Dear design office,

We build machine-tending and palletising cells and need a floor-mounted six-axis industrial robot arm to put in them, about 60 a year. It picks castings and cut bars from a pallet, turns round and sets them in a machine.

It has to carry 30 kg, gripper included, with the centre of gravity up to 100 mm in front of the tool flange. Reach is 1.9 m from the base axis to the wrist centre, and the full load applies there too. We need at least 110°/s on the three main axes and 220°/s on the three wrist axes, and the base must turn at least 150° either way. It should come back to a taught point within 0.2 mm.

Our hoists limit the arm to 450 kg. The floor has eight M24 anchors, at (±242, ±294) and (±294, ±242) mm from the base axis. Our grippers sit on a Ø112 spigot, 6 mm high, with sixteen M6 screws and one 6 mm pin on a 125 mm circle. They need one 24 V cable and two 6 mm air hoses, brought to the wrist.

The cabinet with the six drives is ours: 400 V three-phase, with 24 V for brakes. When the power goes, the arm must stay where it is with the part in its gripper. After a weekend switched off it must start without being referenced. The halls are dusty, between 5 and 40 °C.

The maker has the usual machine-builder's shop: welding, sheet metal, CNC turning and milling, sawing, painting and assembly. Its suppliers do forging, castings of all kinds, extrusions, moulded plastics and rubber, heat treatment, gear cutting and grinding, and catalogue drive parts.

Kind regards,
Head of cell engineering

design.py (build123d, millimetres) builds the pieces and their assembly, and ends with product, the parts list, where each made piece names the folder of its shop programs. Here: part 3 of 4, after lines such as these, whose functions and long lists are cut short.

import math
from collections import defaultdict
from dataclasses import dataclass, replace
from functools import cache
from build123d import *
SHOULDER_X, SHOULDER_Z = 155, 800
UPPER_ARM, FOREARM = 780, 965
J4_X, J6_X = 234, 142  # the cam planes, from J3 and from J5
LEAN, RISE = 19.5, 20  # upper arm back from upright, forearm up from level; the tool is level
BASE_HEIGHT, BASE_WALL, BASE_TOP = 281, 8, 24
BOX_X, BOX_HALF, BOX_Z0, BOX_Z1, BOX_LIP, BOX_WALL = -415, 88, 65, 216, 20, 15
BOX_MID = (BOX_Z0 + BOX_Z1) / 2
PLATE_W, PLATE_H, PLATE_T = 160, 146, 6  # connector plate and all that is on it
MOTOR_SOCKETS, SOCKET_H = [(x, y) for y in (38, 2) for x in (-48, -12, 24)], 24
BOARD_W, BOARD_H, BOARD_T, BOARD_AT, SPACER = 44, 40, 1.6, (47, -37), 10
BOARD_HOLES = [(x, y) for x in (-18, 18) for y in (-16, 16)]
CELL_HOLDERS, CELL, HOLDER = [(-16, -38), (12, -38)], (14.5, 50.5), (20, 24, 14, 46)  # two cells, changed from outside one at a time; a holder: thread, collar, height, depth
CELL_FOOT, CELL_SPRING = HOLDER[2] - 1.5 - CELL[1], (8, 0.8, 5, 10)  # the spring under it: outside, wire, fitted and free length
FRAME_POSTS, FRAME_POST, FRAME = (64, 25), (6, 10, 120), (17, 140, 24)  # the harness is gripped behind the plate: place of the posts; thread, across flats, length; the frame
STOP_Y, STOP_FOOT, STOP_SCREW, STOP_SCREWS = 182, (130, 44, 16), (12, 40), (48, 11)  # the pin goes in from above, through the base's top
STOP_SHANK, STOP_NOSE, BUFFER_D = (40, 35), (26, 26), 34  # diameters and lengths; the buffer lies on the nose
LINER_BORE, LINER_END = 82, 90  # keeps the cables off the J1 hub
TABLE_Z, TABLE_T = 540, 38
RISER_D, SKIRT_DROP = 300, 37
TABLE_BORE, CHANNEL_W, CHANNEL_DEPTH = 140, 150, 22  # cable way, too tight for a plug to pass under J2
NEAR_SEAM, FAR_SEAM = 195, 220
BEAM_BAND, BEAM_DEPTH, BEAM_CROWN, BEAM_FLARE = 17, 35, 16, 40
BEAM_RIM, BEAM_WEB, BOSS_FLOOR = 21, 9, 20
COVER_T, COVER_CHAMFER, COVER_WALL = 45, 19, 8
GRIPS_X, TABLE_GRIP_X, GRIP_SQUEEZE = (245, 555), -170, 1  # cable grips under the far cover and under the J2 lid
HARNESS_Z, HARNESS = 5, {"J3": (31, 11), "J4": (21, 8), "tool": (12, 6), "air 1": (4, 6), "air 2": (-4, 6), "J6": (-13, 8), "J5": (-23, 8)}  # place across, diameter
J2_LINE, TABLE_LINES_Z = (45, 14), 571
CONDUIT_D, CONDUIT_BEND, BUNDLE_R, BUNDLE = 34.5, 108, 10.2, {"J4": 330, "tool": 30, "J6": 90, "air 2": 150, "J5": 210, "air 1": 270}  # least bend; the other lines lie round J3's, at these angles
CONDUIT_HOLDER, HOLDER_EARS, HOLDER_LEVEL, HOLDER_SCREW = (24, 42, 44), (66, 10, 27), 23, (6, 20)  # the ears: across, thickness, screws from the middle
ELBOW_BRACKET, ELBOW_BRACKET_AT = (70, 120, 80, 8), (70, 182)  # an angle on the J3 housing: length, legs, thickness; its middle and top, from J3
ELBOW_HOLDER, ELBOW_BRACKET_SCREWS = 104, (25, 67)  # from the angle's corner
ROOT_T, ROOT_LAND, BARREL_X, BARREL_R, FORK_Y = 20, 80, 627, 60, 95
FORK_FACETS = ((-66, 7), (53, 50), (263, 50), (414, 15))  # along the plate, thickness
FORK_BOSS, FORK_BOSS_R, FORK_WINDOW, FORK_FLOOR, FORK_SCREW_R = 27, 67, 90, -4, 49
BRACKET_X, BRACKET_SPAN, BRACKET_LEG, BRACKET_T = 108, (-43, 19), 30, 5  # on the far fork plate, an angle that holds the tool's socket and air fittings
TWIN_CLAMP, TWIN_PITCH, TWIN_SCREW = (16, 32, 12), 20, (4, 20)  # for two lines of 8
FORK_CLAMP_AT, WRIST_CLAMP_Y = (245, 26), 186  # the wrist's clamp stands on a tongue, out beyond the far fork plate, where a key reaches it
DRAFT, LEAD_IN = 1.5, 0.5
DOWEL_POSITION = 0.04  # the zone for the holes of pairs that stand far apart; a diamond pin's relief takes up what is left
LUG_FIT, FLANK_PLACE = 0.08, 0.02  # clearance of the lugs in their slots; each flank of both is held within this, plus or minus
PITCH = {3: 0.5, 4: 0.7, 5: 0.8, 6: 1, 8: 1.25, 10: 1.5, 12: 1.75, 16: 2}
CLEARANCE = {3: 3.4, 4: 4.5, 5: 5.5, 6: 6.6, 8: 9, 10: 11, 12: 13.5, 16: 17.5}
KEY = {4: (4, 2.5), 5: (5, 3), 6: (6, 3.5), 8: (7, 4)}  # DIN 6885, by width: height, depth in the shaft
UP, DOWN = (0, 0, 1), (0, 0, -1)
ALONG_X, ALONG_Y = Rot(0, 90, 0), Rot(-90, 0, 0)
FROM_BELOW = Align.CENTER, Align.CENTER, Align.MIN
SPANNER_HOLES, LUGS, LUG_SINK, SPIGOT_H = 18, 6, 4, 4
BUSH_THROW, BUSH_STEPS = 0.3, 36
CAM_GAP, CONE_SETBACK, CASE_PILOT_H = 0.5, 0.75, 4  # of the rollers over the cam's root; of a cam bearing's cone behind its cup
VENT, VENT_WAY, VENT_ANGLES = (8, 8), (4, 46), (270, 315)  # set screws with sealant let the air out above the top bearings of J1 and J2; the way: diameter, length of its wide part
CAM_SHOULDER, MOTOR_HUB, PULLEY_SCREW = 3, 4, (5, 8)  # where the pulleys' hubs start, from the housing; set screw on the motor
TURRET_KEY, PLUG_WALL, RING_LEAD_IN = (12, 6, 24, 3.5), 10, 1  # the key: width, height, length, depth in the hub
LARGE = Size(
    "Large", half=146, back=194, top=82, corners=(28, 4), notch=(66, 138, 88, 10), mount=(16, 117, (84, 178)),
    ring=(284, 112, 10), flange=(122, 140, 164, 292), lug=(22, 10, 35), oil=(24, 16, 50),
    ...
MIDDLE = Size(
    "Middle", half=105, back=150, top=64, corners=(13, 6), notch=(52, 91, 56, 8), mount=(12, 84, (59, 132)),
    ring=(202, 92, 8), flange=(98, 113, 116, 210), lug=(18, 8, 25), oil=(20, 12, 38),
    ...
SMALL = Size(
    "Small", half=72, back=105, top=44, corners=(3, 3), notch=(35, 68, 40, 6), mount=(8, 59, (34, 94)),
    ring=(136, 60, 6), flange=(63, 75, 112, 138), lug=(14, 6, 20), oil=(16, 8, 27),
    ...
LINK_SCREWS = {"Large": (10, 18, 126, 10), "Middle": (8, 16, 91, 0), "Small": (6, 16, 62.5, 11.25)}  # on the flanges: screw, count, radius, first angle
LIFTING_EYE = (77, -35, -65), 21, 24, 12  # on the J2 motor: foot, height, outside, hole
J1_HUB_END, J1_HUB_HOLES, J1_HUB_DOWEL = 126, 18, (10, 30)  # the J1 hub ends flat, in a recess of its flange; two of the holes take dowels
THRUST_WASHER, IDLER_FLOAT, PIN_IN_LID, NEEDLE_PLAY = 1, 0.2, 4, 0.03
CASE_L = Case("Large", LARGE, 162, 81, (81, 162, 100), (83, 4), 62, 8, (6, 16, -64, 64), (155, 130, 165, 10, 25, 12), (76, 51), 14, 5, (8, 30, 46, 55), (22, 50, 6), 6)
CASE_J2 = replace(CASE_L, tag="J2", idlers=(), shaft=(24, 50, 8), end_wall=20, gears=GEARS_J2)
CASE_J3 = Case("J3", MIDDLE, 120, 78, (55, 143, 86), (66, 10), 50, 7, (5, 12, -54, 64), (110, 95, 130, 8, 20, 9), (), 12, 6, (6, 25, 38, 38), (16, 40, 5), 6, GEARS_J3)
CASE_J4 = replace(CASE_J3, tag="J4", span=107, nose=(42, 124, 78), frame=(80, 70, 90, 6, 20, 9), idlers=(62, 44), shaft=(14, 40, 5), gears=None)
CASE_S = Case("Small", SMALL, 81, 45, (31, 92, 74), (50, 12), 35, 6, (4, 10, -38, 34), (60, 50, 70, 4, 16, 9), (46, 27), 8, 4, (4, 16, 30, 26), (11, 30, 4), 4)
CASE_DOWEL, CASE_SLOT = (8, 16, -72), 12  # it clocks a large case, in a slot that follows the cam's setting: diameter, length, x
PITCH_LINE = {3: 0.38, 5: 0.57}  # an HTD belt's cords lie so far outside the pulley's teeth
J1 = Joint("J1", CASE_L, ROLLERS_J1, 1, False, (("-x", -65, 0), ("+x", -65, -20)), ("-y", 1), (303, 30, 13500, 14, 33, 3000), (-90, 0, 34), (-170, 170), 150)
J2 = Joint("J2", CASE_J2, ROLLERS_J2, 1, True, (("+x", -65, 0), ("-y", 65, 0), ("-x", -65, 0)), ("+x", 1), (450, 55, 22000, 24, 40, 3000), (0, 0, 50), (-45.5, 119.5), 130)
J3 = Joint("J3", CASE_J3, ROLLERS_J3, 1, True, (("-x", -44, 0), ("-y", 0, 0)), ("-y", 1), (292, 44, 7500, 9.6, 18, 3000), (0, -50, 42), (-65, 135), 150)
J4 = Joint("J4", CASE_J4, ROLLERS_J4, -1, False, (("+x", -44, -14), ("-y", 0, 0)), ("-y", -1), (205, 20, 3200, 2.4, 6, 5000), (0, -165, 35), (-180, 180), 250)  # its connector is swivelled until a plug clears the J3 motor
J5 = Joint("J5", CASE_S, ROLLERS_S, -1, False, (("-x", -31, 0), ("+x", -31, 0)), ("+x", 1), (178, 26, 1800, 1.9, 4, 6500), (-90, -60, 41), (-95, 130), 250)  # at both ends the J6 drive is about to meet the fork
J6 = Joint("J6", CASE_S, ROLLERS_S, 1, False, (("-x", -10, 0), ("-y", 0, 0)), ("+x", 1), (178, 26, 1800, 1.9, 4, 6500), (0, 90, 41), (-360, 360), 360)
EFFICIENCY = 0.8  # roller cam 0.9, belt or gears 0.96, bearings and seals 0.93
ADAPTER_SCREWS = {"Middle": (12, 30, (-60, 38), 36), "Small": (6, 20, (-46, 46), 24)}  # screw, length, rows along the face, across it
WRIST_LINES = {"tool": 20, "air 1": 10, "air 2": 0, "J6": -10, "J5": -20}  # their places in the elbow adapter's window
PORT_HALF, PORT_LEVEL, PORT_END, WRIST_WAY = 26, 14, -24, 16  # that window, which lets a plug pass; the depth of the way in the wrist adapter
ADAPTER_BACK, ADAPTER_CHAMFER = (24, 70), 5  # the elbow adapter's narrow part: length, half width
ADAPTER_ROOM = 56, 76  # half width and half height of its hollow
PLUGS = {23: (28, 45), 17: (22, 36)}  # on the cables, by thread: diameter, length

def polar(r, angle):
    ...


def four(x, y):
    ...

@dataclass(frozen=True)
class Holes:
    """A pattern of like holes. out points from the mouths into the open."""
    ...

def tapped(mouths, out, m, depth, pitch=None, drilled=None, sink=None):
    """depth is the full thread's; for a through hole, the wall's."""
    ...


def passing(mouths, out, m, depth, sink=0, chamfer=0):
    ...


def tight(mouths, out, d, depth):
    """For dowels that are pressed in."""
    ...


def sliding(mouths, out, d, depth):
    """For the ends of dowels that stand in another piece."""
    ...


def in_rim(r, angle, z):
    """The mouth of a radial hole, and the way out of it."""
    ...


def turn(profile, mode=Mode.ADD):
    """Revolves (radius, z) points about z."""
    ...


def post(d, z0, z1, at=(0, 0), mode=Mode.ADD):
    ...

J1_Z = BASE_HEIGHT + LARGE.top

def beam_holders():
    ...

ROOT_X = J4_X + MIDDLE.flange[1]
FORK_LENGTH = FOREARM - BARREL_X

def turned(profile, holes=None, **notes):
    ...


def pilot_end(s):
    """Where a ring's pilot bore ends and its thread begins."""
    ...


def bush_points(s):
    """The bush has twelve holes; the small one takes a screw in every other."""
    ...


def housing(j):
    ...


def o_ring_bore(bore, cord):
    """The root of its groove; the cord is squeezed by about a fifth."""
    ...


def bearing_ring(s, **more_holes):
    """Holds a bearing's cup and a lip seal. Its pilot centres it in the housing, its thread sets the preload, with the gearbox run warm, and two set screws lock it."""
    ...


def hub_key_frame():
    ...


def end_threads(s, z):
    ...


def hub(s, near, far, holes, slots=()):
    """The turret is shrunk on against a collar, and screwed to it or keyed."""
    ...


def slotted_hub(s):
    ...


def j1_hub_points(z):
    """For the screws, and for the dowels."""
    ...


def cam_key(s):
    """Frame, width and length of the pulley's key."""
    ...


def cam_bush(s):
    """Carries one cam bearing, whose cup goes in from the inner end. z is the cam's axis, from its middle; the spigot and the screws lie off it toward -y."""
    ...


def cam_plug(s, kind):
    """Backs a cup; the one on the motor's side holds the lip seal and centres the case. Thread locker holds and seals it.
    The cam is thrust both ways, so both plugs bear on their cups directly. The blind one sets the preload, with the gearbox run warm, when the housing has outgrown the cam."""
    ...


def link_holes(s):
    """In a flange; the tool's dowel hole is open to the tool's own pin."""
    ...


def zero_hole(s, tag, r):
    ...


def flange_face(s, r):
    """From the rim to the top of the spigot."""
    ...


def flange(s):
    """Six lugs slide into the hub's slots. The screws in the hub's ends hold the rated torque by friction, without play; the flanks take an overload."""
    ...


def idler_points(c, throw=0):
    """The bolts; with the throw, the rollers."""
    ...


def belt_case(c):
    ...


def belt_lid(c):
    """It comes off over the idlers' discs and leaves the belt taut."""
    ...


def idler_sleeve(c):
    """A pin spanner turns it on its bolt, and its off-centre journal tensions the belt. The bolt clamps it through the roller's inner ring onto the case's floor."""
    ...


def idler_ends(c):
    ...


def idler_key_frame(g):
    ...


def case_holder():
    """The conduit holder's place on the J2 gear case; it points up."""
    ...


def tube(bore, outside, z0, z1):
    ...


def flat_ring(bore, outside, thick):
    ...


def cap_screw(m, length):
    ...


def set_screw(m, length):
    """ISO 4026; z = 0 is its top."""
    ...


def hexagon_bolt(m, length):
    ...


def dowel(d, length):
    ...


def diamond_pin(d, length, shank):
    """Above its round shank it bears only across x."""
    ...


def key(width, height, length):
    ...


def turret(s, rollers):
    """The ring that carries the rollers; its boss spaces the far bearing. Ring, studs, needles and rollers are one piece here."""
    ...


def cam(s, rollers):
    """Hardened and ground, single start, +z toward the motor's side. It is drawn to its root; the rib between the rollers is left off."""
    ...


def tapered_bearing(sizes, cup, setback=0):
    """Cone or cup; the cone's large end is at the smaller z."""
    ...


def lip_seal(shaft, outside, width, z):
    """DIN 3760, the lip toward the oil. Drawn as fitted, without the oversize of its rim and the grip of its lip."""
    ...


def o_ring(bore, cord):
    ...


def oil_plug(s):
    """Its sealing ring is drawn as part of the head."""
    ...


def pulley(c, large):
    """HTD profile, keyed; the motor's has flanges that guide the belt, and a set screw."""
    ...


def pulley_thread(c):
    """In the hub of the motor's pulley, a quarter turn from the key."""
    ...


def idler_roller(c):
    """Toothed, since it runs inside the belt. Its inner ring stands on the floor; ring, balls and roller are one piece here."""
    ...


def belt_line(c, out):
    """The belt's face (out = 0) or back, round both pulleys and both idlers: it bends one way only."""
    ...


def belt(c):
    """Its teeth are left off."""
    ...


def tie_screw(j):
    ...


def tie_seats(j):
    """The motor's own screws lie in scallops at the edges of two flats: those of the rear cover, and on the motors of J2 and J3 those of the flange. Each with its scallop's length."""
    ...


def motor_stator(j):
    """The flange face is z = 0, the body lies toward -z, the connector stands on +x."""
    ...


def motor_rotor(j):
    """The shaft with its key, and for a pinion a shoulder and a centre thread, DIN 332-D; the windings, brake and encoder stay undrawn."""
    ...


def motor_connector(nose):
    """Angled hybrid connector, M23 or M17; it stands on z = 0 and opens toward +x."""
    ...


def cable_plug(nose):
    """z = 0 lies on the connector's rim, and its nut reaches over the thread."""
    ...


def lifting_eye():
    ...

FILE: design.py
def panel_fitting(thread, body, height, bore):
    """A socket or hose fitting that screws into a plate; a socket's insert clips in from behind, with its cable."""
    with BuildPart() as p:
        turn([(bore / 2, -PLATE_T - 2), (thread / 2, -PLATE_T - 2), (thread / 2, 0), (body / 2, 0), (body / 2, height - 1), (body / 2 - 1, height), (bore / 2, height)])
        with BuildSketch():
            RegularPolygon(body / 2 + 0.5, 6, major_radius=False)
            Circle(bore / 2, mode=Mode.SUBTRACT)
        extrude(amount=5)
    return p.part


def cable_grip(sizes, level, lines):
    """A slit rubber block that holds lines (place across, diameter) by their jackets."""
    length, width, height = sizes
    with BuildPart() as p:
        Box(length, width, height, align=FROM_BELOW)
        for y, d in lines:
            with Locations(Pos(0, y, level) * ALONG_X):
                Cylinder(d / 2, length, mode=Mode.SUBTRACT)
    return p.part


def twin_clamp():
    """DIN 3015-3; its two halves are one piece here."""
    with BuildPart() as p:
        add(cable_grip(TWIN_CLAMP, TWIN_CLAMP[2] / 2, [(way * TWIN_PITCH / 2, 8) for way in (-1, 1)]))
        post(CLEARANCE[TWIN_SCREW[0]], 0, TWIN_CLAMP[2], mode=Mode.SUBTRACT)
    return p.part


def bundle():
    """The lines in a conduit: place across, place up, diameter."""
    return {line: (*(polar(BUNDLE_R, BUNDLE[line]) if line in BUNDLE else (0, 0)), d) for line, (_, d) in HARNESS.items()}


def conduit_holder():
    """Split; it takes the conduit from +x, and its insert grips the lines. Halves and insert are one piece here."""
    (length, width, height), (across, thick, screw) = CONDUIT_HOLDER, HOLDER_EARS
    with BuildPart() as p:
        Box(length, width, height, align=FROM_BELOW)
        Box(length, across, thick, align=FROM_BELOW)
        with Locations(Pos(0, 0, HOLDER_LEVEL) * ALONG_X):
            Cylinder(CONDUIT_D / 2, length, align=FROM_BELOW, mode=Mode.SUBTRACT)
        for y, z, d in bundle().values():
            with Locations(Pos(0, y, HOLDER_LEVEL + z) * ALONG_X):
                Cylinder(d / 2, length, mode=Mode.SUBTRACT)
        for way in (-1, 1):
            post(CLEARANCE[HOLDER_SCREW[0]], 0, thick, (0, way * screw), Mode.SUBTRACT)
    return p.part


def spacer(m, flats, length, stud):
    with BuildPart() as p:
        with BuildSketch():
            RegularPolygon(flats / 2, 6, major_radius=False)
        extrude(amount=length)
        post(m, -stud, 0)
        post(m, length - 2 * m - 1, length, mode=Mode.SUBTRACT)
    return p.part


def cell_holder():
    """z = 0 lies on the panel. One lead comes from its spring, the other from the cap, through a strip in its wall."""
    (thread, collar, height, depth), bore = HOLDER, CELL[0] / 2 + 0.25
    t, floor = thread / 2, CELL_FOOT - CELL_SPRING[2]
    return turned([
        (0, -depth), (t - 1, -depth), (t - 1, -PLATE_T - 2), (t, -PLATE_T - 2), (t, 0), (collar / 2, 0), (collar / 2, 6), (t, 6), (t, height), (bore, height), (bore, floor), (0, floor)])


def cell_cap():
    thread, collar, height, _ = HOLDER
    return turned([(0, CELL_FOOT + CELL[1]), (3, CELL_FOOT + CELL[1]), (3, height), (thread / 2, height), (thread / 2, 6), (collar / 2, 6), (collar / 2, height + 4), (collar / 2 - 1, height + 5), (0, height + 5)])


def cell():
    with BuildPart() as p:
        post(CELL[0], 0, CELL[1] - 1)
        post(5, 0, CELL[1])
    return p.part


# ---- The pieces of the gearboxes, by size


@cache
def make_j1_housing():
    return housing(J1)


@cache
def make_j2_housing():
    return housing(J2)


@cache
def make_j3_housing():
    return housing(J3)


@cache
def make_j4_housing():
    return housing(J4)


@cache
def make_j5_housing():
    return housing(J5)


@cache
def make_j6_housing():
    return housing(J6)


@cache
def make_large_ring():
    return bearing_ring(LARGE)


@cache
def make_j1_top_ring():
    s, (way, wide), holes = LARGE, VENT_WAY, {}
    r, z = s.ring[0] / 2, s.bearing[4] + s.bearing[3] + s.cage_room[1] / 2
    for angle in VENT_ANGLES:
        holes[f"vent {angle}"] = replace(tapped(*in_rim(r, angle, z), VENT[0], VENT[1] + 4, drilled=wide), pointed=True)
        holes[f"way {angle}"] = Holes(*in_rim(r - wide, angle, z), way, r - wide - s.cage_room[0] / 2 + 1)
    return bearing_ring(s, **holes)


@cache
def make_large_hub():
    return slotted_hub(LARGE)


@cache
def make_large_bush():
    return cam_bush(LARGE)


@cache
def make_large_blind_plug():
    return cam_plug(LARGE, "blind")


@cache
def make_large_seal_plug():
    return cam_plug(LARGE, "seal")


@cache
def make_large_flange():
    return flange(LARGE)


@cache
def make_middle_ring():
    return bearing_ring(MIDDLE)


@cache
def make_middle_hub():
    return slotted_hub(MIDDLE)


@cache
def make_middle_bush():
    return cam_bush(MIDDLE)


@cache
def make_middle_blind_plug():
    return cam_plug(MIDDLE, "blind")


@cache
def make_middle_seal_plug():
    return cam_plug(MIDDLE, "seal")


@cache
def make_middle_flange():
    return flange(MIDDLE)


@cache
def make_small_ring():
    return bearing_ring(SMALL)


@cache
def make_small_hub():
    return slotted_hub(SMALL)


@cache
def make_small_bush():
    return cam_bush(SMALL)


@cache
def make_small_blind_plug():
    return cam_plug(SMALL, "blind")


@cache
def make_small_seal_plug():
    return cam_plug(SMALL, "seal")


@cache
def make_small_flange():
    return flange(SMALL)


@cache
def make_j5_hub():
    end = FORK_Y - FORK_BOSS + SPIGOT_H
    return hub(SMALL, end, end, dict(near=end_threads(SMALL, end), far=end_threads(SMALL, -end)))


@cache
def make_j1_hub():
    (screws, pins), (d, length), far = j1_hub_points(J1_HUB_END), J1_HUB_DOWEL, LARGE.hub[2]
    return hub(LARGE, J1_HUB_END, far, dict(near=tapped(screws, UP, LARGE.lug[1], 20), dowels=tight(pins, UP, d, length / 2 + 2), far=end_threads(LARGE, -far)))


@cache
def make_j1_flange():
    """The whole robot stands on it, so its web is solid."""
    s, r, c = LARGE, RISER_D / 2, LEAD_IN
    z0, bore, face = s.flange[0], LINER_END / 2, flange_face(s, r)
    top, hem = face[-1][1], z0 - SKIRT_DROP
    profile = [
        (bore, J1_HUB_END), (s.hub_r, J1_HUB_END), (s.hub_r, z0 + c), (s.hub_r + c, z0), (r - 5, z0), (r - 5, hem), (r - 2, hem), (r, hem + 2), *face, (bore + 1, top), (bore, top - 1)]
    screws, pins = j1_hub_points(top)
    return turned(profile, dict(hub=passing(screws, UP, s.lug[1], top - J1_HUB_END), hub_dowels=sliding(pins, UP, J1_HUB_DOWEL[0], top - J1_HUB_END), zero=zero_hole(s, "J1", r), **link_holes(s)))


@cache
def make_large_belt_case():
    return belt_case(CASE_L)


@cache
def make_large_belt_lid():
    return belt_lid(CASE_L)


@cache
def make_j4_belt_case():
    return belt_case(CASE_J4)


@cache
def make_j4_belt_lid():
    return belt_lid(CASE_J4)


@cache
def make_small_belt_case():
    return belt_case(CASE_S)


@cache
def make_small_belt_lid():
    return belt_lid(CASE_S)


@cache
def make_large_idler_sleeve():
    return idler_sleeve(CASE_L)


@cache
def make_middle_idler_sleeve():
    return idler_sleeve(CASE_J4)


@cache
def make_small_idler_sleeve():
    return idler_sleeve(CASE_S)


# ---- Where everything stands, what holds it and how it goes in

GREY, BLACK, SILVER = "#c9c6be paint", "#1d1f23 paint", "zinc steel"
CAST, PLATE, STRONG = "aluminium A356", "aluminium 6061-T6", "aluminium 7075-T6"
STEEL, ALLOY_STEEL, GEAR_STEEL, PLATE_STEEL = "steel C45", "alloy steel 42CrMo4", "case-hardening steel 16MnCr5", "structural steel S355"
ANGLE, ACETAL = "aluminium 6063-T6", "acetal (POM)"
shapes, pieces, places, bodies = {}, {}, defaultdict(list), defaultdict(list)
joins, joints, couples, drives, order, cables = [], [], [], [], [], []


def frame(origin, x, z):
    return Plane(origin, x_dir=x, z_dir=z).location


def point(place, p=(0, 0, 0)):
    return [round(v, 3) for v in (place * Pos(p)).position]


def heading(place, way=UP):
    return [round(v, 6) for v in ((place * Pos(way)).position - place.position).normalized()]


def made(name, material, finish):
    folder = name.lower().replace(" ", "_")
    shapes[name] = globals()["make_" + folder]()
    pieces[name] = dict(folder=folder, material=material, finish=finish)
    if threads := getattr(shapes[name], "threads", None):
        pieces[name]["threads"] = [thread(*t) for t in threads]
    return name


def bought(name, sold_as, draw, **facts):
    if name not in shapes:
        shapes[name], pieces[name] = draw(), dict(bought=sold_as, **facts)
    return name


def thread(male, d, pitch, z0, z1, at=(0, 0)):
    return {"male": male, "d": d, "pitch": pitch, "from": [*at, z0], "to": [*at, z1]}


def threads_of(holes):
    """A bought part's tapped holes."""
    m, pitch, depth = holes.thread
    return [{"male": False, "d": m, "pitch": pitch, "from": point(a), "to": point(b)} for a, b in zip(holes.places(), holes.places(depth))]


def put(name, place, body):
    places[name].append(place)
    bodies[body].append(f"{name}-{len(places[name])}")
    return bodies[body][-1]


def copies(name):
    return [place * shapes[name] for place in places[name]]


def step(what, place=None, way=UP, travel=60, **more):
    entry = dict(put=[what] if isinstance(what, str) else list(what), **more)
    return entry if place is None else entry | {"from": heading(place, way), "travel": travel}


def group(name, *steps):
    order.append(dict(group=name, steps=list(steps)))
    return "@" + name


def screws(seats, m, length, body, bright=False):
    """Cap screws as one step: black ones of grade 12.9, bright ones of 10.9, zinc flake. All go in with thread locker."""
    name = f"{'Bright screw' if bright else 'Screw'} M{m}x{length}"
    bought(name, f"ISO4762 M{m}x{length}", lambda: cap_screw(m, length), finish=SILVER if bright else "blackened steel")
    return step([put(name, seat, body) for seat in seats], seats[0], travel=length + 30)


def set_screws(tops, m, length, body):
    name = bought(f"Set screw M{m}x{length}", f"ISO4026 M{m}x{length}", lambda: set_screw(m, length), finish="blackened steel")
    return step([put(name, top, body) for top in tops], tops[0])


def screws_in(name, pattern, place, length, body, bright=False):
    holes = shapes[name].holes[pattern]
    return screws([place * seat for seat in holes.seats], holes.screw, length, body, bright)


def dowels(copy, pattern, place, d, length, body, depth=None, diamond=False):
    """Pressed into that copy, by half their length or so deep. The second of a pair may be a diamond pin, which is relieved toward the first."""
    depth = depth or length / 2
    seats = [place * seat for seat in shapes[copy.rpartition("-")[0]].holes[pattern].places(depth)]
    names = [bought(f"Dowel {d}x{length}", f"ISO2338 {d}x{length}", lambda: dowel(d, length))] * len(seats)
    if diamond and len(seats) == 2:
        names[1] = bought(f"Diamond pin {d}x{length}", f"diamond dowel pin {d} m6 x {length}, hardened and ground", lambda: diamond_pin(d, length, depth), finish="steel", material=GEAR_STEEL)
        seats[1] = frame(seats[1].position, seats[1].position - seats[0].position, seats[1].z_axis.direction)
    pins = [put(name, seat, body) for name, seat in zip(names, seats)]
    joins.extend([pin, copy, "press"] for pin in pins)
    return step(pins, seats[0])


def put_bearing(sizes, place, inner, outer, setback=0):
    number, bore, outside, width, _, grams = sizes
    sold_as = f"tapered roller bearing {number}, {bore} x {outside} x {width}"
    cone = bought(f"Bearing {number} cone", sold_as, lambda: tapered_bearing(sizes, False, setback), finish="steel", grams=round(0.6 * grams))
    cup = bought(f"Bearing {number} cup", sold_as, lambda: tapered_bearing(sizes, True), finish="steel", grams=round(0.4 * grams))
    return [put(cone, place, inner), put(cup, place, outer)]


def put_oil_plug(s, seat, body, bright=False):
    d, length, _ = s.oil
    name = bought(
        f"{'Drain' if bright else 'Oil'} plug M{d}", f"socket screw plug M{d}x1.5 with wide flange and sealing ring", lambda: oil_plug(s),
        finish=GREY if bright else "blackened steel", material=STEEL, threads=[thread(True, d, 1.5, 0, -length)])
    return step(put(name, seat, body), seat, travel=40)


def put_end_washer(m, seat, body):
    """With its screw, it draws a pulley or gear against the shaft's shoulder. The small screws are as long as those of the lids beside them."""
    outside, thick = 4 * m + 4, math.ceil(m / 2 + 1) / 2
    washer = bought(f"End washer M{m}", f"shaft end washer {outside} x {thick:g}", lambda: tube(m + 0.4, outside, 0, thick), finish="steel", material=STEEL)
    return [step(put(washer, seat, body), seat), screws([seat * Pos(0, 0, thick)], m, {4: 10, 5: 12}.get(m, 2 * m), body)]


def put_seal(shaft, outside, width, z, place, holder, body):
    name = bought(f"Lip seal {shaft}", f"lip seal {shaft} x {outside} x {width} FKM", lambda: lip_seal(shaft, outside, width, z), finish="black rubber", material="rubber FKM")
    joins.append([copy := put(name, place, body), holder, "press"])
    return step(copy, place, travel=60)


def put_o_ring(bore, cord, middle, place, body):
    root = o_ring_bore(bore, cord)
    name = bought(f"O-ring {root:g}", f"ORING {root:g}x{cord:g}", lambda: o_ring(root, cord))
    return step(put(name, place * Pos(0, 0, middle), body), place, DOWN)


def put_key(width, height, length, place, body):
    name = bought(f"Key {width}x{length}", f"parallel key DIN 6885 {width} x {height} x {length}", lambda: key(width, height, length), finish="steel", material=STEEL)
    return step(put(name, place, body), place, travel=30)


def put_grip(name, sizes, level, lines, places_on, holder, body):
    """Its tape holds it until a cover squeezes it."""
    bought(name, f"self-adhesive cable grip, {len(lines)} ways", lambda: cable_grip(sizes, level, lines), finish="black rubber", material="rubber EPDM")
    grips = [put(name, place, body) for place in places_on]
    joins.extend([grip, holder, "glue"] for grip in grips)
    return step(grips, places_on[0], travel=30)


def put_clamp(place, body):
    name = bought("Cable clamp", "twin cable clamp DIN 3015-3 for 8 mm", twin_clamp, finish="black plastic", material="PA6")
    return [step(put(name, place, body), place), screws([place * Pos(0, 0, TWIN_CLAMP[2])], *TWIN_SCREW, body)]


def put_holder(place, body):
    name = bought("Conduit holder", f"split holder for conduit NW 29 with strain relief, {len(HARNESS)} ways", conduit_holder, finish="black plastic", material="PA6")
    return [step(put(name, place, body), place), screws([place * Pos(0, way * HOLDER_EARS[2], HOLDER_EARS[1]) for way in (-1, 1)], *HOLDER_SCREW, body)]


def cam_set(j, part, draw):
    """Cam and turret are bought as a matched pair."""
    s, r, name = j.size, j.rollers, f"{j.rollers.tag} {part}"
    if name not in shapes:
        sold_as = f"roller cam reducer set {r.count}:1, centres {s.centres}, globoidal cam and turret with rollers {r.d} x {r.width}, {r.static} kN static each"
        bought(name, sold_as, lambda: draw(s, r), finish="steel", material=GEAR_STEEL)
        if tapped_holes := [t for h in shapes[name].holes.values() for t in threads_of(h)]:
            pieces[name]["threads"] = tapped_holes
    return name


def output_stage(j, box, hub_at, fixed, moving):
    """Hub, turret, bearings and rings: the steps, the hub and the turret."""
    s, over = j.size, Rot(180, 0, 0)
    name = made(f"{j.name} hub" if j in (J1, J5) else f"{s.tag} hub", ALLOY_STEEL, "steel")
    shaft, rollers = put(name, hub_at, moving), put(cam_set(j, "turret", turret), hub_at, moving)
    joins.append([rollers, shaft, "press"])  # shrunk on warm
    on_hub, rings, locks = [step(shaft), step(rollers, hub_at, DOWN, 200)], [], []
    if s.turret_screws:
        on_hub.append(screws_in(name, "turret", hub_at, j.rollers.screws[0], moving))
    else:
        on_hub.insert(1, put_key(*TURRET_KEY[:3], hub_at * hub_key_frame(), moving))
    for place in (hub_at * over, hub_at):
        cone, cup = put_bearing(s.bearing, place, moving, fixed)
        on_hub.append(step(cone, place, travel=140))
        place = box * (over if (place.z_axis.direction.dot(box.z_axis.direction) < 0) else Pos())
        name = made("J1 top ring" if j is J1 and rings else f"{s.tag} ring", STRONG, BLACK)
        ring, holes = put(name, place, fixed), shapes[name].holes
        joins.extend([[cone, shaft, "press"], [cup, ring, "press"]])
        in_ring = step(ring), step(cup, place, DOWN), put_seal(s.bearing[1], *s.seal, place, ring, fixed), put_o_ring(s.ring_pilot[0], *s.ring_pilot[2:], place, fixed)
        vents = [set_screws([place * holes[key].seats[0]], *VENT, fixed) for key in holes if str(key).startswith("vent")]
        rings.append(step(group(f"{j.name} ring {len(rings) + 1}", *in_ring, *vents), place, travel=140))
        tops = [place * Pos(x, y, s.notch[0] + 2 * s.ring_lock) for x, y, _ in holes["locks"].mouths]
        locks.append(set_screws(tops, s.ring_lock, 2 * s.ring_lock, fixed))
    return [rings[0], step(group(f"{j.name} hub", *on_hub), hub_at, travel=280), rings[1], *locks], shaft, rollers


def cam_stage(j, line, fixed):
    """The cam in its bearings, bushes and plugs. Both cones are pressed on at the bench. The bushes are turned and screwed tight once the turret is in."""
    s, spinning = j.size, f"{j.name} cam"
    shaft = put(cam_set(j, "cam", cam), line, spinning)
    on_cam, steps = [step(shaft)], []
    for place, kind in ((line * Rot(0, 180, 0), "blind"), (line, "seal")):
        bush, spigot = made(f"{s.tag} bush", STRONG, GREY), place * Pos(0, -BUSH_THROW)
        sealed = group(f"{j.name} {kind} bush", step(put(bush, place, fixed)), put_o_ring(*s.bush[:3], spigot, fixed))
        cone, cup = put_bearing(s.cam_bearing, place, spinning, fixed, CONE_SETBACK)
        joins.append([cone, shaft, "press"])
        on_cam.append(step(cone, place, travel=120))
        steps.append(step(cup, place, travel=120))
        plug = put(made(f"{s.tag} {kind} plug", STEEL, "blackened steel"), place, fixed)
        if kind == "seal":
            plug = group(f"{j.name} seal plug", step(plug), put_seal(s.cam_bearing[1], s.cam_seal, 7, s.half - 7, place, plug, fixed))
        seats = [spigot * Pos(x, y, s.half - shapes[bush].holes["screws"].sink[1]) for x, y in bush_points(s)]
        steps += [step(sealed, place, travel=120), screws(seats, *s.cap[3:], fixed), step(plug, place, travel=120)]
        if s is LARGE and kind == "blind":
            steps.append(set_screws([place * Pos(0, 0, s.half)], *VENT, fixed))
    seat, width, length = cam_key(s)
    return [step(group(spinning, *on_cam), line, travel=2 * s.half + 20), *steps, put_key(width, KEY[width][0], length, line * seat, spinning)], shaft


def motor_stage(j, case_at, driver, fixed, phase=0):
    """The motor with its connector and its pulley or pinion: the steps, stator and rotor, the driver's copy, and the connector's mouth."""
    c, s, (length, _, grams, rated, _, rpm), spinning, place = j.case, j.size, j.motor, f"{j.name} rotor", case_at * Pos(j.case.span, 0)
    title, nose, tie = "Wrist" if s is SMALL else j.name, 17 if s is SMALL else 23, tie_screw(j)
    body_at, shaft_at = place * Rot(0, 0, j.connector[0]), place * Rot(0, 0, phase)
    sold_as = f"AC servo motor {c.frame[0]} frame 400 V {rated} Nm, up to {rpm} rpm, with 24 V brake, shaft seal and absolute encoder"
    stator = put(bought(f"{title} motor", sold_as, lambda: motor_stator(j), finish="#24272b paint", grams=grams), body_at, fixed)
    rotor = put(bought(f"{title} motor shaft", sold_as, lambda: motor_rotor(j), finish="steel", material=STEEL), shaft_at, spinning)
    stand = body_at * frame(((c.frame[0] - 1) / 2, 0, j.connector[2] - length), DOWN, AHEAD) * Rot(0, 0, j.connector[1])
    socket = bought(f"{title} motor connector", sold_as, lambda: motor_connector(nose), finish="#dcdcde paint", grams=60)
    mouth = shapes[socket].mouth
    pieces[socket]["threads"] = [{"male": True, "d": nose, "pitch": 1, "from": point(mouth), "to": point(mouth, (0, 0, -11))}]
    own_screw = bought(f"{title} motor screw", sold_as, lambda: cap_screw(tie, 2 * tie), finish=SILVER, material=STEEL)
    unit = [stator, rotor, put(socket, stand, fixed), *(put(own_screw, body_at * seat, fixed) for seat, _ in tie_seats(j))]
    if j is J2:
        unit.append(put(bought("J2 motor lifting eye", sold_as, lifting_eye, finish=SILVER, material=STEEL), body_at * Pos(LIFTING_EYE[0]), fixed))
    driver = put(driver, shaft_at, spinning)
    if c.gears:
        pieces[f"{title} motor shaft"]["threads"] = threads_of(shapes[f"{title} motor shaft"].holes["end"])
        fixing = put_end_washer(c.gears.end_screw, shaft_at * Pos(0, 0, c.shaft[1]), spinning)
    else:
        fixing = [set_screws([shaft_at * pulley_thread(c).seats[0]], *PULLEY_SCREW, spinning)]
    motor = group(f"{j.name} motor", step(unit), step(driver, place), *fixing)
    seats = [place * Pos(x, y, -c.frame[5]) * Rot(180, 0, 0) for x, y in four(c.corner, c.corner)]
    return [step(motor, case_at, DOWN, 70), screws(seats, *c.frame[3:5], fixed, bright=True)], [stator, rotor], driver, stand * mouth


def put_on_cam(j, name, line):
    """Its pulley or gear: the steps, and the copy."""
    s, spinning = j.size, f"{j.name} cam"
    (_, length, *_, m), wheel = s.cam_end, put(name, line * Pos(0, 0, s.half), spinning)
    return [step(wheel, line), *put_end_washer(m, line * Pos(0, 0, s.half + CAM_SHOULDER + length), spinning)], wheel


def put_case(name, c, case_at, fixed):
    case = put(made(name, PLATE, GREY), case_at, fixed)
    return [step(case, case_at, travel=90), screws_in(name, "housing", case_at, c.screws[1], fixed)], case


def put_lid(name, c, case_at, fixed):
    lid_at = case_at * Pos(0, 0, c.depth)
    return [step(put(made(name, PLATE, GREY), lid_at, fixed), case_at), screws_in(name, "screws", lid_at, c.lid_screw[1], fixed)]


def belt_stage(j, case_at, line, fixed):
    """Belt case, pulleys, motor, belt, idlers and lid: the steps, the motor's two parts, the connector's mouth, and the ratio."""
    c, s = j.case, j.size
    (pitch, width, few, many, idler_teeth), (bore, _, _, m, length, throw, _) = s.belt, s.idler
    profile = f"{pitch}M-{width}"
    steps, _ = put_case(f"{c.tag} belt case", c, case_at, fixed)
    on_cam, large = put_on_cam(j, bought(f"{s.tag} cam pulley", f"toothed pulley {many}-{profile}", lambda: pulley(c, True), finish="aluminium", material=PLATE), line)
    small = bought(f"{s.tag} motor pulley", f"flanged toothed pulley {few}-{profile}", lambda: pulley(c, False), finish="steel", material=STEEL, threads=threads_of(pulley_thread(c)))
    motor_steps, motor, small, mouth = motor_stage(j, case_at, small, fixed)
    long = pitch * round(belt_line(c, PITCH_LINE[pitch]).outer_wire().length / pitch)
    band = put(bought(f"{c.tag} belt", f"high-torque toothed belt {long}-{profile}, carbon cord", lambda: belt(c), finish="black rubber", material="rubber CR"), case_at, fixed)
    steps += [*on_cam, *motor_steps, step(band, in_place="wound")]  # an endless belt, laid slack over the pulleys before the idlers go in
    holder = made(f"{s.tag} idler sleeve", STEEL, "blackened steel")
    roller = bought(f"{s.tag} idler", f"toothed idler {idler_teeth}-{profile} with twin ball bearings, bore {bore}", lambda: idler_roller(c), finish="steel", material=STEEL)
    bolt = bought(f"Bolt M{m}x{length}", f"ISO4017 M{m}x{length}", lambda: hexagon_bolt(m, length), finish=SILVER)
    for place in (case_at * Pos(*p) for p in idler_points(c)):
        seat = place * shapes[holder].holes["bolt"].seats[0]
        steps += [step(put(name, at, fixed), place, travel=90) for name, at in ((roller, place * Pos(throw, 0)), (holder, place), (bolt, seat))]
    couples.append(dict(follows=f"{j.name} rotor", drive=f"{j.name} cam", between=[small, large], belt=band))
    return steps + put_lid(f"{c.tag} belt lid", c, case_at, fixed), motor, mouth, many / few

def gear_stage(j, case_at, line, fixed):
    """The same for two stages of gears."""
    c, g, spinning = j.case, j.case.gears, f"{j.name} idler"
    (d, length, cup, washer), (low, high), place = g.pin, idler_ends(c), case_at * Pos(g.idler_x, 0)
    made_gear = lambda kind: made(f"{j.name} {kind}", GEAR_STEEL, "steel")
    steps, case = put_case(f"{j.name} gear case", c, case_at, fixed)
    pin = bought(f"Hardened pin {d}x{length}", f"dowel pin {d} h5 x {length}, hardened to 60 HRC and ground", lambda: dowel(d, length), finish="steel", material="bearing steel 100Cr6")
    pin = put(pin, place * Pos(0, 0, c.depth + PIN_IN_LID - length), fixed)
    washer = bought(f"Thrust washer {d}", f"thrust washer AS{d}{washer}", lambda: flat_ring(d + 0.2, washer, THRUST_WASHER), finish="steel", material="bearing steel 100Cr6")
    needles = bought(f"Needle cup {d}", f"drawn cup needle roller bearing HK{d}{d}, {d} x {cup} x {d}", lambda: tube(d + NEEDLE_PLAY, cup, 0, d), finish="steel", grams=d)
    lower, upper = (put(washer, place * Pos(0, 0, z), fixed) for z in (c.floor, c.depth - THRUST_WASHER))
    idler_at = place * Rot(0, 0, 180 / g.teeth[2])
    idler, wheel = put(made_gear("idler gear"), idler_at, spinning), put(made_gear("idler wheel"), idler_at, spinning)
    cups = [put(needles, idler_at * Pos(0, 0, z), spinning) for z in (low + LEAD_IN, high - LEAD_IN - d)]
    joins.extend([[pin, case, "press"], [wheel, idler, "press"], *([copy, idler, "press"] for copy in cups)])
    on_pin = group(
        spinning, step(idler), put_key(g.key[0], KEY[g.key[0]][0], g.key[1], idler_at * idler_key_frame(g), spinning),
        step(wheel, place, DOWN), step(cups[0], place, DOWN), step(cups[1], place))
    on_cam, large = put_on_cam(j, made_gear("cam gear"), line)
    motor_steps, motor, small, mouth = motor_stage(j, case_at, made_gear("pinion"), fixed, 180 / g.teeth[0])
    steps += [step(pin, place, travel=90), step(lower, place, travel=90), step(on_pin, place, travel=90), step(upper, place), *on_cam, *motor_steps, *put_lid(f"{j.name} gear lid", c, case_at, fixed)]
    ports, at, plug_size = (shapes["J2 gear case"].holes, case_at, SMALL) if j is J2 else (shapes["J3 gear lid"].holes, case_at * Pos(0, 0, c.depth), MIDDLE)
    steps += [put_oil_plug(plug_size, at * seat, fixed) for key, holes in ports.items() if key.startswith("grease") for seat in holes.seats]
    first, second = g.teeth[1] / g.teeth[0], g.teeth[3] / g.teeth[2]
    joints.append(dict(name=spinning, type="hinge", on=fixed, moves=spinning, at=point(place), axis=heading(line)))
    couples.append(dict(follows=spinning, drive=f"{j.name} cam", ratio=-second, between=[idler, large]))
    couples.append(dict(follows=f"{j.name} rotor", drive=spinning, ratio=-first, between=[small, wheel]))
    return steps, motor, mouth, first * second


def gearbox(j, box, parent, child, axis, turned_by=0):
    """One joint. The housing stands on the parent and the hub turns, except at J3 and J5, where the housing turns. Its grease, NLGI 00, is left out."""
    s, riding, name = j.size, j in (J3, J5), made(f"{j.name} housing", PLATE, GREY)
    fixed, moving = (child, parent) if riding else (parent, child)
    hub_at = box * Rot(0, 0, 90 + turned_by) * Rot(90 - 90 * j.out, 0, 0)
    line, case_at = box * frame((0, s.centres, 0), (0, -1, 0), (-1, 0, 0)), box * frame((-s.half, s.centres, 0), (0, 1, 0), (-1, 0, 0))
    pieces[name]["threads"] = [thread(False, *s.ring_thread, way * pilot_end(s), way * (s.bearing[4] - 4)) for way in (1, -1)]
    case = put(name, box, fixed)
    pins = [dowels(case, key, box, *(CASE_DOWEL if key == "dowels case" else s.dowels)[:2], fixed, diamond=s is not SMALL) for key in shapes[name].holes if key.startswith("dowels")]
    cam_steps, rib = cam_stage(j, line, fixed)
    output_steps, shaft, rollers = output_stage(j, box, hub_at, fixed, moving)
    drive_steps, motor, mouth, transfer = (gear_stage if j.case.gears else belt_stage)(j, case_at, line, fixed)
    steps = [step(case), *pins, *cam_steps, *output_steps, *drive_steps]
    steps += [put_oil_plug(s, box * shapes[name].holes["oil " + face].seats[0], fixed, s is not LARGE and face == "-y") for face, *_ in j.plugs]
    disc, fitting = None, []
    if j is not J5:
        name = made("J1 flange" if j is J1 else f"{s.tag} flange", STRONG, BLACK)
        fitting = [dowels(shaft, "dowels", hub_at, *J1_HUB_DOWEL, moving)] if j is J1 else []
        fitting += [step(disc := put(name, hub_at, moving), hub_at, travel=80), screws_in(name, "hub" if j is J1 else "lugs", hub_at, s.lug[2], moving, bright=j not in (J1, J6))]
    ratio, sense = j.rollers.count * transfer, round(Vector(axis).dot(box.z_axis.direction)) * (-1 if riding else 1)
    joints.append(dict(name=j.name, type="hinge", on=parent, moves=child, at=point(box), axis=list(axis), range=list(j.travel)))
    joints.append(dict(name=f"{j.name} cam", type="hinge", on=fixed, moves=f"{j.name} cam", at=point(line), axis=heading(line)))
    joints.append(dict(name=f"{j.name} rotor", type="hinge", on=fixed, moves=f"{j.name} rotor", at=point(case_at, (j.case.span, 0, 0)), axis=heading(line)))
    couples.insert(0, dict(follows=f"{j.name} cam", drive=j.name, ratio=-sense * j.rollers.count, between=[rib, rollers], unit=True))
    drives.append(dict(joint=j.name, by=motor, rated=round(j.motor[3] * ratio * EFFICIENCY), peak=round(j.motor[4] * ratio * EFFICIENCY), speed=j.speed, brake=True))
    return Unit(group(f"{j.name} gearbox", *steps), box, hub_at, shaft, disc, fitting, mouth)


@dataclass
class Unit:
    """A gearbox as it is handled: its group, frames, hub, flange, the steps that fit the flange, and the mouth of its motor's connector."""

    group: str
    box: Location
    hub_at: Location
    hub: str
    flange: str
    fitting: list
    mouth: Location


WORLD, SHOULDER = Pos(), Pos(SHOULDER_X, 0, SHOULDER_Z)
UPPER = SHOULDER * Rot(0, -90 - LEAN, 0)  # x toward J3
ELBOW = Pos(point(UPPER, (UPPER_ARM, 0, 0))) * Rot(0, -RISE, 0)  # x toward J5
WRIST = Pos(point(ELBOW, (FOREARM, 0, 0)))
PANEL = frame((BOX_X, 0, BOX_MID), (0, -1, 0), (-1, 0, 0))
NEAR, FAR, AHEAD, BEHIND = (0, -1, 0), (0, 1, 0), (1, 0, 0), (-1, 0, 0)
side_of = lambda link, x, y: link * frame((x, y, 0), AHEAD, FAR if y > 0 else NEAR)
FORK_TOP = side_of(ELBOW, BARREL_X, FORK_Y + FORK_FACETS[1][1])  # the far plate's outer face; y points down


def put_panel():
    plate = made("Connector plate", PLATE, GREY)
    holes, steps = shapes[plate].holes, [step(put(plate, PANEL, "base"))]
    for name, sold_as, sizes, pitch, seats in (
            ("Motor socket", "hybrid panel socket M23, 630 V 30 A, keyed", (20, 23, SOCKET_H, 14.2), 1.5, holes["sockets"].seats[:-1]),
            ("J1 outlet", "hybrid panel outlet M23, 630 V 30 A, keyed", (20, 23, SOCKET_H, 13.2), 1.5, holes["sockets"].seats[-1:]),
            ("Tool socket", "panel socket M12, 12 poles, 24 V 2 A, keyed", (16, 18, 16, 7), 1.5, holes["tool"].seats),
            ("Air fitting", "push-in bulkhead fitting for 6 mm hose", (10, 13, 18, 6.2), 1, holes["air"].seats)):
        threads = [thread(True, sizes[0], pitch, 0, -PLATE_T - 2)] + [thread(True, sizes[1], 1, SOCKET_H, SOCKET_H - 11)] * (name == "J1 outlet")
        bought(name, sold_as, lambda: panel_fitting(*sizes), finish="chrome", material="brass C360", threads=threads)
        steps.append(step([put(name, PANEL * seat, "base") for seat in seats], PANEL))
    steps.append(screws([PANEL * seat for seat in holes["earth"].seats], 6, 8, "base", bright=True))  # the earth lead's lug and washer are left out
    inside = PANEL * Rot(180, 0, 0)
    board = PANEL * Pos(*BOARD_AT) * Rot(180, 0, 0)
    steps.append(put_spacers("Board spacer", (3, 5.5, SPACER, 5), [board * Pos(*p) for p in BOARD_HOLES]))
    steps.append(step(put(made("Battery board", "FR4", "green"), board * Pos(0, 0, SPACER), "base"), board))
    steps.append(screws([board * Pos(*p, SPACER + BOARD_T) for p in BOARD_HOLES], 3, 6, "base", bright=True))
    (m, _, height, _), on_plate = HOLDER, [PANEL * seat for seat in holes["cells"].seats]
    (coil, wire, fitted, free), metal = CELL_SPRING, dict(finish="chrome", material="brass C360")
    for name, sold_as, draw, z, facts in (
            ("Cell holder", "panel holder for one AA cell, with leads and plug", cell_holder, 0, dict(finish="black plastic", material="PA6", threads=[thread(True, m, 1.5, 0, -PLATE_T - 2), thread(True, m, 1.5, height, 6)])),
            ("Cell contact", f"nickel-plated contact spring {coil} x {wire}, free length {free}", lambda: flat_ring(coil - 2 * wire, coil, fitted), CELL_FOOT - fitted, dict(finish="chrome", material="spring steel")),
            ("Cell", "primary lithium cell ER14505, AA, 3.6 V, 2.4 Ah", cell, CELL_FOOT, dict(finish="#5b3f8c plastic", grams=18)),
            ("Cell cap", "metal screw cap with plus contact, for a panel cell holder", cell_cap, 0, dict(**metal, threads=[thread(False, m, 1.5, 6, height)]))):
        bought(name, sold_as, draw, **facts)
        steps.append(step([put(name, seat * Pos(0, 0, z), "base") for seat in on_plate], PANEL, travel=70))
    (across, up), (m, _, reach), (thick, _, high) = FRAME_POSTS, FRAME_POST, FRAME
    posts, lines = [inside * Pos(way * across, -up) for way in (-1, 1)], [J2_LINE, *HARNESS.values()]
    clamp = bought(
        "Base cable frame", f"split cable entry frame with strain relief, {len(lines)} ways",
        lambda: cable_grip(FRAME, high / 2, lines + [(way * across, CLEARANCE[m]) for way in (-1, 1)]), finish="black plastic", material="PA6")
    steps += [
        put_spacers("Frame post", (*FRAME_POST, PLATE_T), posts), step(put(clamp, Pos(BOX_X + reach + thick / 2, 0, BOX_MID + up - high / 2), "base"), inside),
        screws([place * Pos(0, 0, reach + thick) for place in posts], m, 25, "base")]
    return [step(group("connector plate", *steps), PANEL, travel=reach + 60), screws_in(plate, "screws", PANEL, 16, "base")]


def put_spacers(name, sizes, places_on):
    (m, _, length, stud), pitch = sizes, PITCH[sizes[0]]
    threads = [thread(True, m, pitch, 0, -stud), thread(False, m, pitch, length, length - 2 * m - 1)]
    bought(name, f"hexagon spacer M{m} x {length}", lambda: spacer(*sizes), finish="brass", material="brass C360", threads=threads)
    return step([put(name, place, "base") for place in places_on], places_on[0])


def put_stop(j1):
    """The arm and the liner on the J1 hub, and the pin in the base."""
    arm, under = made("Stop arm", PLATE_STEEL, "blackened steel"), j1.hub_at * Pos(0, 0, -LARGE.hub[2]) * Rot(180, 0, 0)
    name, (nose, length), place = made("Stop pin", ALLOY_STEEL, GREY), STOP_NOSE, Pos(0, STOP_Y, BASE_HEIGHT + STOP_FOOT[2]) * Rot(180, 0, 0)
    buffer = bought("Stop buffer", f"polyurethane sleeve {nose} x {BUFFER_D} x {length}, 95 Shore A", lambda: tube(nose - 0.4, BUFFER_D, 0, length), finish="black rubber", material="TPU")
    pin, buffer = put(name, place, "base"), put(buffer, place * Pos(0, 0, STOP_FOOT[2] + STOP_SHANK[1]), "base")
    joins.append([buffer, pin, "press"])
    return [
        step(put(arm, under, "turntable"), under), screws_in(arm, "screws", under, 35, "turntable"),
        step(put(made("J1 liner", ACETAL, "#c9c6be plastic"), j1.hub_at, "turntable"), WORLD, travel=300),
        step(group("stop", step(pin), step(buffer, place)), WORLD, travel=90), screws_in(name, "screws", place, STOP_SCREW[1], "base")]


def put_base():
    steps = [step(put(made("Base", CAST, GREY), WORLD, "base")), *put_panel()]
    j1 = gearbox(J1, frame((0, 0, J1_Z), BEHIND, UP), "base", "turntable", UP)
    table, table_at = made("Turntable", PLATE, GREY), Pos(0, 0, TABLE_Z)
    steps += [
        step(j1.group, WORLD, travel=100), screws_in("J1 housing", "mount 1", j1.box, 160, "base"), *put_stop(j1),
        *j1.fitting, dowels(j1.flange, "dowels", j1.hub_at, 8, 60, "turntable", 12, diamond=True),
        step(put(made("Riser", PLATE, BLACK), j1.hub_at * Pos(0, 0, LARGE.flange[1]), "turntable"), WORLD),
        step(deck := put(table, table_at, "turntable"), WORLD), screws_in(table, "screws", table_at, 65, "turntable")]
    floor, lid = TABLE_Z + TABLE_T - CHANNEL_DEPTH, SHOULDER_Z - LARGE.half - CASE_J2.depth - CASE_J2.lid
    steps.append(put_grip("Turntable cable grip", (20, 116, lid - floor + GRIP_SQUEEZE), TABLE_LINES_Z - floor, [J2_LINE, *HARNESS.values()], [Pos(TABLE_GRIP_X, 0, floor)], deck, "turntable"))
    j2 = gearbox(J2, SHOULDER * frame((0, 0, 0), UP, NEAR), "turntable", "upper arm", FAR, LEAN - 90)
    shoulder, feet = [step(j2.group), *put_holder(places["J2 gear case"][0] * case_holder(), "turntable")], []
    for name, way in (("Near gusset", -1), ("Far gusset", 1)):
        place = SHOULDER * frame((0, way * LARGE.top, 0), AHEAD, NEAR)
        shoulder += [step(put(made(name, CAST, GREY), place, "turntable"), WORLD, (0, way, 0), 90), screws_in(name, "gearbox", place, 40, "turntable")]
        feet.append(screws_in(name, "foot", place, 45, "turntable"))
    return steps + [step(group("shoulder", *shoulder), WORLD, travel=80), dowels(deck, "gusset_dowels", table_at, 12, 40, "turntable", diamond=True), *feet], j1, j2


def put_upper_arm(j2):
    j3 = gearbox(J3, ELBOW * frame((0, 0, 0), AHEAD, NEAR), "upper arm", "elbow", NEAR, LEAN - RISE)
    near, far, near_at, far_at = made("Near beam", CAST, GREY), made("Far beam", CAST, GREY), side_of(UPPER, 0, -NEAR_SEAM), side_of(UPPER, 0, FAR_SEAM)
    steps = [
        *j2.fitting, dowels(j2.flange, "dowels", j2.hub_at, 8, 24, "upper arm", diamond=True), step(put(near, near_at, "upper arm"), near_at), screws_in(near, "Large", near_at, 35, "upper arm", bright=True),
        step(group("J3 with dowels", step(j3.group), *j3.fitting, dowels(j3.flange, "dowels", j3.hub_at, 8, 24, "upper arm", diamond=True)), far_at), screws_in(near, "Middle", near_at, 35, "upper arm"),
        step(put(far, far_at, "upper arm"), far_at), screws_in(far, "Large", far_at, 30, "upper arm"), screws_in(far, "Middle", far_at, 30, "upper arm")]
    floor = BEAM_WEB - BEAM_DEPTH
    covers = [put_grip("Beam cable grip", (20, 86, COVER_T - COVER_WALL - floor + GRIP_SQUEEZE), HARNESS_Z - floor, HARNESS.values(), [far_at * Pos(x, 0, floor) for x in GRIPS_X], far + "-1", "upper arm")]
    for place, angle in zip(beam_holders(), (180, 0)):
        covers += put_holder(far_at * place * Rot(0, 0, angle), "upper arm")
    for place in (near_at, far_at):
        cover = made("Beam cover", CAST, GREY)
        covers += [step(put(cover, place, "upper arm"), place), screws_in(cover, "screws", place, 30, "upper arm")]
    return steps, covers, j3


def put_forearm():
    adapter, place = made("Elbow adapter", PLATE, GREY), ELBOW * frame((MIDDLE.half, 0, 0), FAR, AHEAD)
    steps = [step(put(adapter, place, "elbow"), place, travel=120), screws_in(adapter, "back", place, ADAPTER_SCREWS["Middle"][1], "elbow")]
    wall, lines = ADAPTER_BACK[1] - ADAPTER_ROOM[0], [(z, HARNESS[line][1]) for line, z in WRIST_LINES.items()]
    insert = bought("Elbow cable grip", f"split cable entry insert, {len(lines)} ways", lambda: cable_grip((wall, 2 * PORT_HALF + GRIP_SQUEEZE, ADAPTER_BACK[0]), PORT_LEVEL, lines), finish="black rubber", material="rubber EPDM")
    joins.append([insert := put(insert, place * Pos(ADAPTER_BACK[1] - wall / 2, 0), "elbow"), adapter + "-1", "press"])
    bracket, corner = made("Elbow bracket", ANGLE, GREY), ELBOW * Pos(ELBOW_BRACKET_AT[0], MIDDLE.top, ELBOW_BRACKET_AT[1])
    steps += [
        step(insert, place, AHEAD, 30), step(put(bracket, corner, "elbow"), corner), screws_in(bracket, "screws", corner, HOLDER_SCREW[1], "elbow"),
        *put_holder(corner * Pos(0, ELBOW_HOLDER) * Rot(0, 0, 90), "elbow")]
    j4 = gearbox(J4, ELBOW * frame((J4_X, 0, 0), NEAR, BEHIND), "elbow", "forearm", heading(ELBOW, AHEAD))
    arm, arm_at = made("Forearm", CAST, GREY), ELBOW * Pos(ROOT_X, 0)
    seats = [arm_at * seat * Pos(0, 0, -ROOT_T) * Rot(180, 0, 0) for seat in shapes[arm].holes["root"].seats]
    steps += [
        step(j4.group, place), screws_in("J4 housing", "mount -1", j4.box, 130, "elbow"), *j4.fitting, dowels(j4.flange, "dowels", j4.hub_at, 8, 24, "forearm", diamond=True),
        step(casting := put(arm, arm_at, "forearm"), place)]
    steps += [dowels(casting, side + " dowels", arm_at, 6, 16, "forearm", 9) for side in ("near", "far")]
    for half, way in ((seats[4:12], 1), (seats[12:] + seats[:4], -1)):  # these come in past the barrel, from above and from below
        path = [[60 * v for v in heading(ELBOW, AHEAD)], [150 * way * v for v in heading(ELBOW)]]
        steps.append(step(screws(half, LINK_SCREWS["Middle"][0], 35, "forearm")["put"], path=path))
    return steps, j4


def put_wrist():
    j5 = gearbox(J5, WRIST * frame((0, 0, 0), DOWN, FAR), "forearm", "wrist", NEAR, -RISE)
    j6 = gearbox(J6, WRIST * frame((J6_X, 0, 0), DOWN, AHEAD), "wrist", "flange", AHEAD)
    adapter, place = made("Wrist adapter", PLATE, GREY), WRIST * frame((SMALL.half, 0, 0), DOWN, AHEAD)
    liner = put(made("Hub sleeve", ACETAL, "#c9c6be plastic"), j5.hub_at, "forearm")
    wrist = group(
        "wrist", step(j5.group), step(put(adapter, place, "wrist"), place), screws_in(adapter, "back", place, ADAPTER_SCREWS["Small"][1], "wrist"),
        step(j6.group, place), screws_in("J6 housing", "mount 1", j6.box, 90, "wrist"), *j6.fitting, step(liner, j5.hub_at, travel=200))
    on_tongue = put_clamp(place * frame((0, WRIST_CLAMP_Y, WRIST_WAY), FAR, DOWN), "wrist")
    ring, steps = made("Clamp ring", STEEL, "blackened steel"), []
    for name, way in (("Fork plate", -1), ("Far fork plate", 1)):
        plate, place = made(name, CAST, GREY), side_of(ELBOW, BARREL_X, way * FORK_Y)
        tip = place * Pos(FORK_LENGTH, 0, FORK_FLOOR)
        steps += [step(put(plate, place, "forearm"), place), screws_in(plate, "root", place, 20, "forearm")] + [step(wrist, WORLD, FAR, 40)] * (way < 0)
        steps += [step(put(ring, tip, "forearm"), tip), screws_in(ring, "screws", tip, 35, "forearm")]
    bracket, at = made("Tool bracket", ANGLE, GREY), FORK_TOP * Pos(BRACKET_X, 0)
    steps += [step(put(bracket, at, "forearm"), at), screws_in(bracket, "screws", at, 16, "forearm")]
    for name, pattern in (("Tool socket", "tool"), ("Air fitting", "air")):
        steps.append(step([put(name, at * seat, "forearm") for seat in shapes[bracket].holes[pattern].seats], at, AHEAD))
    return steps + put_clamp(FORK_TOP * Pos(*FORK_CLAMP_AT), "forearm") + on_tongue, j5, j6


def lug_tolerances():
    """The flanks of the lugs and of their slots."""
    flanks = {}
    for s in (LARGE, MIDDLE, SMALL):
        r, level = s.hub[0] / 2 + 3, (s.flange[0] + s.flange[1] - LUG_SINK) / 2
        for kind, width in (("hub", s.lug[0]), ("flange", s.lug[0] - LUG_FIT)):
            flanks[f"{s.tag} {kind}"] = [dict(at=point(Rot(0, 0, 360 / LUGS * k), (r, way * width / 2, level)), place=FLANK_PLACE) for k in range(LUGS) for way in (-1, 1)]
    return flanks


def dowel_tolerances():
    """The holes of the widest pairs of dowels."""
    patterns = {name: ["dowels"] for name in ("J1 flange", "Riser", "Turntable", "Large flange", "Middle flange", "Forearm")}
    patterns |= {"J3 housing": ["dowels adapter"], "Elbow adapter": ["back_dowels"]}
    zones = lambda h: [dict(at=point(place), d=h.d, position=DOWEL_POSITION) for place in h.places(h.depth * 0.75)]
    return {name: [zone for key in keys for zone in zones(shapes[name].holes[key])] for name, keys in patterns.items()}


def idler_tolerances():
    """The seats of the needle cups, and of the pins that they run on."""
    seats = {}
    for c in (CASE_J2, CASE_J3):
        idler, case = f"{c.tag} idler gear", f"{c.tag} gear case"
        (r, low, high), pin = shapes[idler].seat, shapes[case].holes["pin"]
        seats[idler] = [dict(at=[0, 0, (low + high) / 2], d=2 * r, size="JS5")]
        seats[case] = [dict(at=point(place), d=pin.d, size="H6") for place in pin.places(pin.depth / 2)]
    return seats


def tolerances():
    stated = defaultdict(lambda: dict(general="ISO 2768-mK", features=[]))
    for name, features in (*lug_tolerances().items(), *dowel_tolerances().items(), *idler_tolerances().items()):
        stated[name]["features"] += features
    return dict(stated)


def via(body, place, p, way):
    return [body, point(place, p), heading(place, way)]


def put_plug(nose, mouth, body):
    """A cable's plug on the connector with that mouth; gives the point where the cable ends."""
    name = bought(f"Plug M{nose}", f"hybrid cable plug M{nose}, 630 V, keyed", lambda: cable_plug(nose), finish="black plastic", grams=4 * nose, threads=[thread(False, nose, 1, -9, 0)])
    order.append(step(put(name, mouth, body), mouth, travel=15))
    return via(body, mouth, (0, 0, PLUGS[nose][1]), DOWN)


def conduits():
    """The stations of the shoulder's and the elbow's conduit, from holder to holder: the body, and a frame whose x runs along it."""
    r, end, back = CONDUIT_BEND, Pos(CONDUIT_HOLDER[0] / 2, 0), Rot(0, 0, 180)
    case, shoulder, elbow, bracket = (place * Pos(0, 0, HOLDER_LEVEL) for place in places["Conduit holder"])
    rising, sideways = end * Pos(r, 0, r) * Rot(0, -90, 0), end * Pos(r, r) * Rot(0, 0, 90)
    (x, _, z), (x1, y1, z1) = point(case * sideways), point(shoulder * rising)
    on_table = [case, case * end, case * sideways, frame((x, y1, z), FAR, (-1, 0, 1)), frame((x + r, y1 + r, z), AHEAD, (0, 1, 2)), frame((x1 - r, y1 + r, z1), AHEAD, UP)]
    start, finish = elbow * rising, bracket * Pos(y1 - bracket.position.Y, 0)
    chord = finish.position - start.position
    crown = frame(start.position + chord / 2 + Vector(FAR) * chord.length / 2, chord, FAR)
    return (
        [("turntable", place) for place in on_table] + [("upper arm", shoulder * place * back) for place in (rising, end, Pos())],
        [("upper arm", place) for place in (elbow, elbow * end, start)] + [("elbow", place) for place in (crown, finish * back, bracket * end * back, bracket * back)])
